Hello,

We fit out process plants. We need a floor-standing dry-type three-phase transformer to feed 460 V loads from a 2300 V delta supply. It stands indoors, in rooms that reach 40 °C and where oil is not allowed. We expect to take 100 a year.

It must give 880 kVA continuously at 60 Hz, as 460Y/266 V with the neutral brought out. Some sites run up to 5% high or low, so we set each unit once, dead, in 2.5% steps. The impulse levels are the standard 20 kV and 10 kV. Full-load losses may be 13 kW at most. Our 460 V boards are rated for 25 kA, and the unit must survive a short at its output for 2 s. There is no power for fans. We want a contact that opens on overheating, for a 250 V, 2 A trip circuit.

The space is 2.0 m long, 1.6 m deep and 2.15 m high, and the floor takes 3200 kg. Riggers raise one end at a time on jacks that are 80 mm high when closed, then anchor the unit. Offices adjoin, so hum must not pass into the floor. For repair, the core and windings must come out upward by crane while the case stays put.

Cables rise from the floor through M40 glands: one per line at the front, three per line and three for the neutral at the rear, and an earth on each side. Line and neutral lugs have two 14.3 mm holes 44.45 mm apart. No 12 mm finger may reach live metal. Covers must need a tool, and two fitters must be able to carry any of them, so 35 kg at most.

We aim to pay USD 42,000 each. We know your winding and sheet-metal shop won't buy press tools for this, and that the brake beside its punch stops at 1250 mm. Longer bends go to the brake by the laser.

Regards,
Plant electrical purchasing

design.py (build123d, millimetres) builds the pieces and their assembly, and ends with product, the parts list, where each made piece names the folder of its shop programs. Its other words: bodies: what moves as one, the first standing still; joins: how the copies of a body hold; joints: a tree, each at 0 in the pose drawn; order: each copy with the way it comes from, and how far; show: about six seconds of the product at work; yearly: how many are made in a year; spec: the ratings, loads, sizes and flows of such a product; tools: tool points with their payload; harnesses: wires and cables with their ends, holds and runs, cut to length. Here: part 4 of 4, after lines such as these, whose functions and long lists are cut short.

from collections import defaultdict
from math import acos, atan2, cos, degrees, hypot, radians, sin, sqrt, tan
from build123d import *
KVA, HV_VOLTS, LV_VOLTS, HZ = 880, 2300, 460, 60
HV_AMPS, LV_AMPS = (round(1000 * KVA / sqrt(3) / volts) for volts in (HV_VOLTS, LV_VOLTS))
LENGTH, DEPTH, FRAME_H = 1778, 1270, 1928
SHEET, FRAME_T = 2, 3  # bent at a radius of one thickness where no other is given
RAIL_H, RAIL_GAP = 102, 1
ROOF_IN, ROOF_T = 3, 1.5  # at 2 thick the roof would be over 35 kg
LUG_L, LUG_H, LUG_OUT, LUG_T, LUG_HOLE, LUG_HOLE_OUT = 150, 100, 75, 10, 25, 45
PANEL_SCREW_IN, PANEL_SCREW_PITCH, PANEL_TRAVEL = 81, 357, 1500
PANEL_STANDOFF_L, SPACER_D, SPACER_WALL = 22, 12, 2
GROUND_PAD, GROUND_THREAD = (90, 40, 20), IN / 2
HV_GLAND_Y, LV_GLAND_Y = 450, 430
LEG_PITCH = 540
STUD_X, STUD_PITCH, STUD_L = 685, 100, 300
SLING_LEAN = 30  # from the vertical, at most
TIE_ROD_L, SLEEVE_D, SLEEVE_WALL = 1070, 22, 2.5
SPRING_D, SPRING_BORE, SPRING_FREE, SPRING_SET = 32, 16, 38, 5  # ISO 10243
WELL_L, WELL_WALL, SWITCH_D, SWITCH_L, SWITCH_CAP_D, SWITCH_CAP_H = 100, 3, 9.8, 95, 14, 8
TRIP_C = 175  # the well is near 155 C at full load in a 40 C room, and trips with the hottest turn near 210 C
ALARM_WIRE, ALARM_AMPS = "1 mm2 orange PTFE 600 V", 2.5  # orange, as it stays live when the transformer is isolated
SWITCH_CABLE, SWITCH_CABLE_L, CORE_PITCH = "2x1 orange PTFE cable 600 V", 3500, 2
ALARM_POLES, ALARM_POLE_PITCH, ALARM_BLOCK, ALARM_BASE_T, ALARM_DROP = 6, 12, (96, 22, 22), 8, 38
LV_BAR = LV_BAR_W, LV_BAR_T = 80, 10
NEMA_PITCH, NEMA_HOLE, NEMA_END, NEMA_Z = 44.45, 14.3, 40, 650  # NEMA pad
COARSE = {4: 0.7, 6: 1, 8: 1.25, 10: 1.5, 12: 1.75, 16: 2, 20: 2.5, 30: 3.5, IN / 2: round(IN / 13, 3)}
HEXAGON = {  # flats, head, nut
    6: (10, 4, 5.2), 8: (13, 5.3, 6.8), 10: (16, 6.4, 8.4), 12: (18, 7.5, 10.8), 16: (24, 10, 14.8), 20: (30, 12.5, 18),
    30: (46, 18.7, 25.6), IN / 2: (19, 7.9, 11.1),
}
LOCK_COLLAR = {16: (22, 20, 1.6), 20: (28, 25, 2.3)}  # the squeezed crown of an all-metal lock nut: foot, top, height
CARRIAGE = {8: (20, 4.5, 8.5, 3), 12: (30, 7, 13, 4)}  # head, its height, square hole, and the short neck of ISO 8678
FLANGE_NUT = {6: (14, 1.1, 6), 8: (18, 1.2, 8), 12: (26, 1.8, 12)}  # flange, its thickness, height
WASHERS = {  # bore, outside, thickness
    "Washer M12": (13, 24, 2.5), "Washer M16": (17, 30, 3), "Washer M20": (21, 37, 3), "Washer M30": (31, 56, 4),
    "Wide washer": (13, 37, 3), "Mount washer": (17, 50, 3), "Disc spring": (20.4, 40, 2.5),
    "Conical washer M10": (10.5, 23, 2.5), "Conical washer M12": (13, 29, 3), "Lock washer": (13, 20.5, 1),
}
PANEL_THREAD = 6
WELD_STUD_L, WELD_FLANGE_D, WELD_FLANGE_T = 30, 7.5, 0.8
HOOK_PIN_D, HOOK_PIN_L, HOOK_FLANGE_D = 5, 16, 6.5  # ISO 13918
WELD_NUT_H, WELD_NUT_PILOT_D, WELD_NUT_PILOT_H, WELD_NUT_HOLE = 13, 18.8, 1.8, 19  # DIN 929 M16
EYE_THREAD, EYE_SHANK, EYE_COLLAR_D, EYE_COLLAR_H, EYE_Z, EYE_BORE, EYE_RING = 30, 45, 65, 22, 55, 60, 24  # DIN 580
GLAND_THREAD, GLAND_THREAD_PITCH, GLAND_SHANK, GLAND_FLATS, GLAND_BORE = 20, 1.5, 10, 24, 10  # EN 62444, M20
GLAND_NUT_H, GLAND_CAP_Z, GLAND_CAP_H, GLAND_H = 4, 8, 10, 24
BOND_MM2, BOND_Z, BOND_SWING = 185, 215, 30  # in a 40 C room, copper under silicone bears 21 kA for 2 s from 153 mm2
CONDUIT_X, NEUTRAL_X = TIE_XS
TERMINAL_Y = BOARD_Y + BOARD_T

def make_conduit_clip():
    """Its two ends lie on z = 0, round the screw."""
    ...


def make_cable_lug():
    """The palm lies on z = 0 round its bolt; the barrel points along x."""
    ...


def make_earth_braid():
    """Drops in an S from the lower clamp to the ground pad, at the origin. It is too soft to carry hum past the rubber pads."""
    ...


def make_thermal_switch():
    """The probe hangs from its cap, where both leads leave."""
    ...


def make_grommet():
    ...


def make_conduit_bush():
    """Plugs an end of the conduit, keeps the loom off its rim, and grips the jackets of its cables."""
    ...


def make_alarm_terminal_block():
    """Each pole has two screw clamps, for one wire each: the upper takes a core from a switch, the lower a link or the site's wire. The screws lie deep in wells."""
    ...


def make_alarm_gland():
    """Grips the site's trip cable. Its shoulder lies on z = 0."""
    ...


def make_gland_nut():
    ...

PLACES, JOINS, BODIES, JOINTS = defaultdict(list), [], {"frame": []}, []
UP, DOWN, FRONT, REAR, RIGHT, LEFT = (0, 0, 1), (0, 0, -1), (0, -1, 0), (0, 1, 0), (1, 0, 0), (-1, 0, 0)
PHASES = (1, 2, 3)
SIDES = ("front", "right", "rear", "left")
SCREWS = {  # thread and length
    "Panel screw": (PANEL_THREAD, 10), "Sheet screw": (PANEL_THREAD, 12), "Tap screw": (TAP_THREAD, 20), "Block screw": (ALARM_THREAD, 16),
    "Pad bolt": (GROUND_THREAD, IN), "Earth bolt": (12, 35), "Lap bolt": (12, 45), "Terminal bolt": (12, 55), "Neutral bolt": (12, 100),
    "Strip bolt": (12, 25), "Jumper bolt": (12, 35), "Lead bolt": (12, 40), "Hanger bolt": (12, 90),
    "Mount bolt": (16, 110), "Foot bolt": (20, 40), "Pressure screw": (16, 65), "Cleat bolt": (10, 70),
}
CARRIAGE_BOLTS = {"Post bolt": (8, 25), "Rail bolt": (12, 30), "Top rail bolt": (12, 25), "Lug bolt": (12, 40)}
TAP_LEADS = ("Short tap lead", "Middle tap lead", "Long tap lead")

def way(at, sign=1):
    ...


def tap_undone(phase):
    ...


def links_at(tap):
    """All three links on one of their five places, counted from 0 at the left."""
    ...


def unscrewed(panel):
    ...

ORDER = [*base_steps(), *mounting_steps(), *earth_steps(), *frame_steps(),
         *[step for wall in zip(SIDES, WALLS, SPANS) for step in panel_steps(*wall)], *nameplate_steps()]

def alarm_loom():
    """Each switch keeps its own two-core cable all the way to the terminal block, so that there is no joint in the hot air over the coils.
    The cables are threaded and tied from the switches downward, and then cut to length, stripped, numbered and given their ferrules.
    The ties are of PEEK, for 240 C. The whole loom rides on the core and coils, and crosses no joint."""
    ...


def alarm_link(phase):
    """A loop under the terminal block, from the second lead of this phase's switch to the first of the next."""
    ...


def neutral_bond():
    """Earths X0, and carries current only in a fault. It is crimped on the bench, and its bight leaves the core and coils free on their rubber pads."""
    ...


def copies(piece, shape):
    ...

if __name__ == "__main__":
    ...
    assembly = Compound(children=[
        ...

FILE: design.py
        *copies("Cable lug", make_cable_lug()),  # Cable lug
        *copies("Earth braid", make_earth_braid()),  # Earth braid
        *copies("Thermal switch", make_thermal_switch()),  # Thermal switch
        *copies("Alarm terminal block", make_alarm_terminal_block()),  # Alarm terminal block
        *copies("Grommet", make_grommet()),  # Grommet
        *copies("Conduit clip", make_conduit_clip()),  # Conduit clip
        *copies("Conduit bush", make_conduit_bush()),  # Conduit bush
        *copies("Alarm gland", make_alarm_gland()),  # Alarm gland
        *copies("Gland nut", make_gland_nut()),  # Gland nut
    ])

GREY = "#969da3 paint"
GLASS_FIBRE = {"material": "pultruded GRP", "finish": "#e6dfc8 plastic"}
WELDABLE = {"material": "mild steel S235", "finish": "steel"}
MADE = {  # material and finish
    ("mild steel S235", GREY): ("Corner post", "Corner bracket", "Top end rail", "Beam batten", "Roof bearer"),
    ("structural steel S355", GREY): ("Base lug", "Base corner plate", "Base end plate", "Base beam", "Base end rail", "Long rail", "Long middle rail", "End middle rail"),
    ("steel DC01", GREY): ("Roof", "Lower long panel", "Lower end panel", "Upper long panel", "Upper end panel",
                           "Panel angle", "Long baffle", "End baffle", "Long screen", "End screen", "Long louvre guard", "End louvre guard"),
    ("stainless steel 304", "stainless steel"): ("Ground pad", "Lap plate"),
    ("aluminium 5052-H32", "aluminium"): ("HV entry plate", "LV entry plate", "Nameplate"),
    ("grain-oriented electrical steel", "#3a3c40 paint"): ("Outer leg", "Centre leg", "Yoke"),
    ("mild steel S235", "#55625f paint"): ("Locking strap", "Strap pin", "Yoke clamp", "Clamp rib", "Rail bracket", "Tie bridge", "Foot"),
    ("GPO-3 laminate", "#b3262a plastic"): ("Strap liner", "Yoke pad", "Yoke bed", "Earth strip pad", "Lower coil block", "Upper coil block", "Tap board",
                                           "HV terminal rail", "LV terminal rail", "HV lead rail", "LV lead rail", "Neutral hanger", "Jumper spacer", "Cleat cap"),
    ("insulation winding", "#e6dfc8 plastic"): ("Core band", "Yoke band", "Tap band", "Winding tube", "Barrier", "Layer insulation",
                                               "Edge packing", "Inner collar", "Middle collar", "Outer collar", "Break collar"),
    ("pultruded GRP", "#e6dfc8 plastic"): ("Duct stick", "Tie rod sleeve", "Leg wedge", "Strap wedge", "Block dowel", "Switch well", "Alarm conduit"),
    ("aluminium winding", "#b98a4e plastic"): ("LV coil", "HV coil", "HV end section"),
    ("aluminium 1350", "aluminium"): ("LV start lead", "LV finish lead"),
    ("aluminium 1350", "#d9853b plastic"): ("HV start lead", "HV finish lead", "Short jumper", "Long jumper", *TAP_LEADS),
    ("aluminium 6101-T6", "tin"): ("HV terminal", "LV terminal", "Neutral terminal", "Neutral bar"),
    ("copper ETP", "tin"): ("Tap link", "Core earth strip"),
    ("rubber CR", "black rubber"): ("Isolation pad",),
    ("structural steel S355", "zinc steel"): ("Tap post",),
    ("mild steel S235", "zinc steel"): ("Pressure plate", "Rail spacer"),
}


def fastener(name, d=None, male=True, start=0, end=0):
    threads = {"threads": [{"male": male, "d": d, "pitch": COARSE[d], "from": [0, 0, start], "to": [0, 0, end]}]} if d else {}
    return {"bought": name, "material": "steel", "finish": "zinc steel", **threads}


def gland_part(name, male, end):
    thread = {"male": male, "d": GLAND_THREAD, "pitch": GLAND_THREAD_PITCH, "from": [0, 0, 0], "to": [0, 0, end]}
    return {"bought": name, "material": "brass CW617N", "finish": "nickel", "threads": [thread]}


PIECES = {
    **{name: {"folder": name.lower().replace(" ", "_"), "material": material, "finish": finish} for (material, finish), names in MADE.items() for name in names},
    **{name: {"bought": f"ISO4017 M{d}x{length}"} for name, (d, length) in SCREWS.items() if name not in ("Block screw", "Cleat bolt", "Pad bolt", "Mount bolt")},
    **{name: {**fastener(f"carriage bolt M{d}x{length} 8.8, short square neck", d, True, -CARRIAGE[d][3], -length), "finish": GREY} for name, (d, length) in CARRIAGE_BOLTS.items()},
    **{f"Flange nut M{d}": fastener(f"serrated flange nut DIN 6923 M{d}", d, False, 0, sizes[2]) for d, sizes in FLANGE_NUT.items()},
    **{f"Nut M{d}": {"bought": f"ISO4032 M{d}"} for d in (12, 16, 20, 30)},
    **{f"Lock nut M{d}": fastener(f"all-metal lock nut ISO 7042 M{d}", d, False, 0, round(HEXAGON[d][2] + crown[2], 1)) for d, crown in LOCK_COLLAR.items()},
    **{f"Washer M{d}": {"bought": f"ISO7089 M{d}"} for d in (12, 16, 20, 30)},
    **{f"Conical washer M{d}": fastener(f"conical washer DIN 6796 M{d}") for d in (10, 12)},  # drawn pressed flat
    "Lock washer": fastener("toothed lock washer DIN 6798 A13"),
    "Mount washer": fastener("large washer ISO 7093 M16"),
    "Wide washer": fastener("large washer ISO 7093 M12"),
    "Disc spring": fastener("disc spring DIN 2093 A 40, 3.15 high when free"),
    "Block spring": {"bought": f"die spring ISO 10243, extra heavy, {SPRING_D} x {SPRING_FREE} free, 528 N/mm", "material": "spring steel", "finish": "#d8b92a paint", "grams": 105},
    "Rail nut": fastener("hexagon nut M12 with captive conical washer", 12, False, WASHERS["Conical washer M12"][2], WASHERS["Conical washer M12"][2] + HEXAGON[12][2]),
    "Pad bolt": fastener("hexagon bolt 1/2-13 UNC x 1 in with captive conical washer, ASME B18.13", GROUND_THREAD, True, 0, WASHERS["Conical washer M12"][2] - SCREWS["Pad bolt"][1]),
    "Mount bolt": fastener("hexagon bolt ISO 4017 M{}x{} with locking patch DIN 267-28".format(*SCREWS["Mount bolt"]), 16, True, 0, -SCREWS["Mount bolt"][1]),
    "Mount nut": fastener("hexagon weld nut DIN 929 M16", 16, False, -WELD_NUT_PILOT_H, WELD_NUT_H) | WELDABLE,
    "Clinch nut": {"bought": "CLINCH M6"},
    "Panel standoff": {"bought": f"STANDOFF M{PANEL_THREAD}x{PANEL_STANDOFF_L}"},
    "Clamp stud": {"bought": f"ROD M20x{STUD_L}"},
    "Tie rod": {"bought": f"ROD M16x{TIE_ROD_L}"},
    "Weld stud": fastener(f"weld stud ISO 13918 PT M{PANEL_THREAD}x{WELD_STUD_L}", PANEL_THREAD, True, -1, -WELD_STUD_L) | WELDABLE,
    "Hook pin": fastener(f"plain weld stud ISO 13918 UT {HOOK_PIN_D}x{HOOK_PIN_L}") | WELDABLE | {"finish": GREY},
    "Block screw": {"bought": "ISO4762 M{}x{}".format(*SCREWS["Block screw"])},
    "Cleat bolt": fastener("glass-fibre hexagon bolt M{}x{}".format(*SCREWS["Cleat bolt"]), 10, True, 0, -SCREWS["Cleat bolt"][1]) | GLASS_FIBRE,
    "Cleat nut": fastener("glass-fibre hexagon nut M10", 10, False, 0, HEXAGON[10][2]) | GLASS_FIBRE,
    "Eye bolt": fastener(f"lifting eye bolt DIN 580 M{EYE_THREAD}", EYE_THREAD, True, 0, -EYE_SHANK),
    "Mount bush": {"bought": "neoprene isolation washer-bush for M16", "material": "rubber CR", "finish": "black rubber"},
    "Cable lug": {"bought": f"crimp cable lug DIN 46235, {BOND_MM2} mm2, M12", "material": "copper", "finish": "tin"},
    "Earth braid": {"bought": f"tinned copper earth braid, {BOND_MM2} mm2, with pressed ferrules for M12", "material": "copper", "finish": "tin", "grams": 380},
    "Thermal switch": {"bought": f"bimetal thermal switch {TRIP_C} C, normally closed, 250 V {ALARM_AMPS} A, in a ceramic probe {SWITCH_D} x {SWITCH_L}, with a two-core PTFE cable {SWITCH_CABLE_L} long",
                       "material": "ceramic steatite", "finish": "white plastic", "grams": 18},
    "Alarm terminal block": {"bought": f"finger-safe screw terminal block, {ALARM_POLES} poles, 600 V 20 A, 0.5 to 2.5 mm2", "material": "bakelite", "finish": "black plastic", "grams": 60},
    "Grommet": {"bought": "silicone sleeve grommet 10 x 16 for 8 mm plate", "material": "silicone", "finish": "black rubber"},
    "Conduit clip": fastener(f"P-clip DIN 3016 for a tube of {SLEEVE_D}"),
    "Conduit bush": {"bought": f"silicone strain-relief bush for a bore of {SLEEVE_D - 2 * SLEEVE_WALL:g} and a bundle of 8.5 to 9.5", "material": "silicone", "finish": "black rubber"},
    "Alarm gland": gland_part(f"cable gland M{GLAND_THREAD} x {GLAND_THREAD_PITCH} for a cable of 6 to 12", True, -GLAND_SHANK),
    "Gland nut": gland_part(f"gland lock nut M{GLAND_THREAD} x {GLAND_THREAD_PITCH}", False, GLAND_NUT_H),
}
OPENED = {f"{side} {level} panel": PANEL_TRAVEL if side in SIDES[:2] else PANEL_TRAVEL / 3 for side in SIDES for level in ("upper", "lower")}
TAPS_UNDONE = {screw: turn for n in PHASES for screw, turn in tap_undone(n).items()}

product = {
    "name": "Dry-type three-phase distribution transformer, 880 kVA",
    "yearly": 100,
    "pieces": PIECES,
    "bodies": BODIES,
    "joins": JOINS,
    "joints": JOINTS,
    # Supply: 2300 V, 221 A, through the front entry plate to H1, H2, H3. Its fuses or breaker and its isolator are the site's; the case has none.
    # Each phase, 128 A: terminal, start lead, HV coil, tap lead, link, tap lead, end section, finish lead, jumper, next terminal.
    # Load: 460Y/266 V, 1104 A, from X1, X2, X3 and the neutral X0 through the rear entry plate. The site's cables rise 545 from their glands to these pads.
    # Earth: the braid from the core clamps and the cable from X0, copper 185 mm2, end on the right rear ground pad.
    # The earth of the supply takes the front pad, that of the load the left rear one. The case is bonded by its bolts, on seats that are kept bare.
    # Alarm: the site's trip circuit, to 250 V and fused there at 2.5 A at most, comes through the M20 gland of the rear entry plate to poles 1 and 6 of the terminal block.
    # The thermal switches end on poles 1 and 2, 3 and 4, 5 and 6. Two links put them in series, so that any one opens the circuit. There is no fan or heater.
    "harnesses": [alarm_loom(), *[alarm_link(phase) for phase in PHASES[:-1]], neutral_bond()],
    "order": ORDER,
    "show": [
        {"move": {screw: turn for panel in OPENED for screw, turn in unscrewed(panel).items()}, "seconds": 1},
        {"move": OPENED, "seconds": 2},
        {"move": TAPS_UNDONE, "seconds": 0.5},
        *[{"move": links_at(tap), "seconds": 0.5} for tap in (0, 1, 3, 4, 2)],
        {"move": dict.fromkeys(TAPS_UNDONE, 0), "seconds": 0.5},
    ],
    "spec": {
        "size": [LENGTH, DEPTH + 2 * LUG_OUT, FRAME_H + ROOF_T],  # without louvres and screw heads
        "grams": 2720000,
        "kva": KVA, "volts": HV_VOLTS, "amps": HV_AMPS, "secondary_volts": LV_VOLTS, "secondary_amps": LV_AMPS, "hz": HZ,
        "ka": 4.2, "secondary_ka": 21, "bil_kv": 20, "watts_lost": 11800, "cooling": "AN",
        "ip": 20,  # on a floor, which closes the open bottom
        # The core and coils are lifted by all four eye bolts, once panels, roof, roof bearers, cables and both earth bonds are off
        "swap": {"pull": UP, "grip": "Eye bolt-1", "release": "mount bolts", "live": False, "tools": True},
        "loads": [
            # Half of the core and coils, with only two legs of the sling taut
            {"on": "Eye bolt-1", "newtons": 13500, "way": way(PLACES["Eye bolt"][0] * Rot(0, -SLING_LEAN, 0))},
            # A fault from X1 to X0, 46 kA peak: 1570 N a metre on each bar and its cables
            *[{"on": copy, "newtons": 1700, "way": [s, 0, 0], "at": [x, TERMINAL_Y + LV_BAR_T, NEMA_Z]}
              for copy, s, x in (("LV terminal-1", 1, LEG_PITCH), ("Neutral terminal-1", -1, NEUTRAL_X))],
        ],
        "mates": [
            *[[f"HV terminal-{n}", "NEMA pad 2"] for n in PHASES],
            *[[f"LV terminal-{n}", "NEMA pad 4"] for n in PHASES], ["Neutral terminal-1", "NEMA pad 4"],
            *[[f"{side} entry plate-1", "gland hole M40", [0, y, RAIL_H + FRAME_T], UP] for side, y in (("HV", -HV_GLAND_Y), ("LV", LV_GLAND_Y))],
            ["LV finish lead-1", "bar end 80"], ["HV start lead-1", "bar end 40"], ["Cable lug-1", "lug M12"],
        ],
    },
}
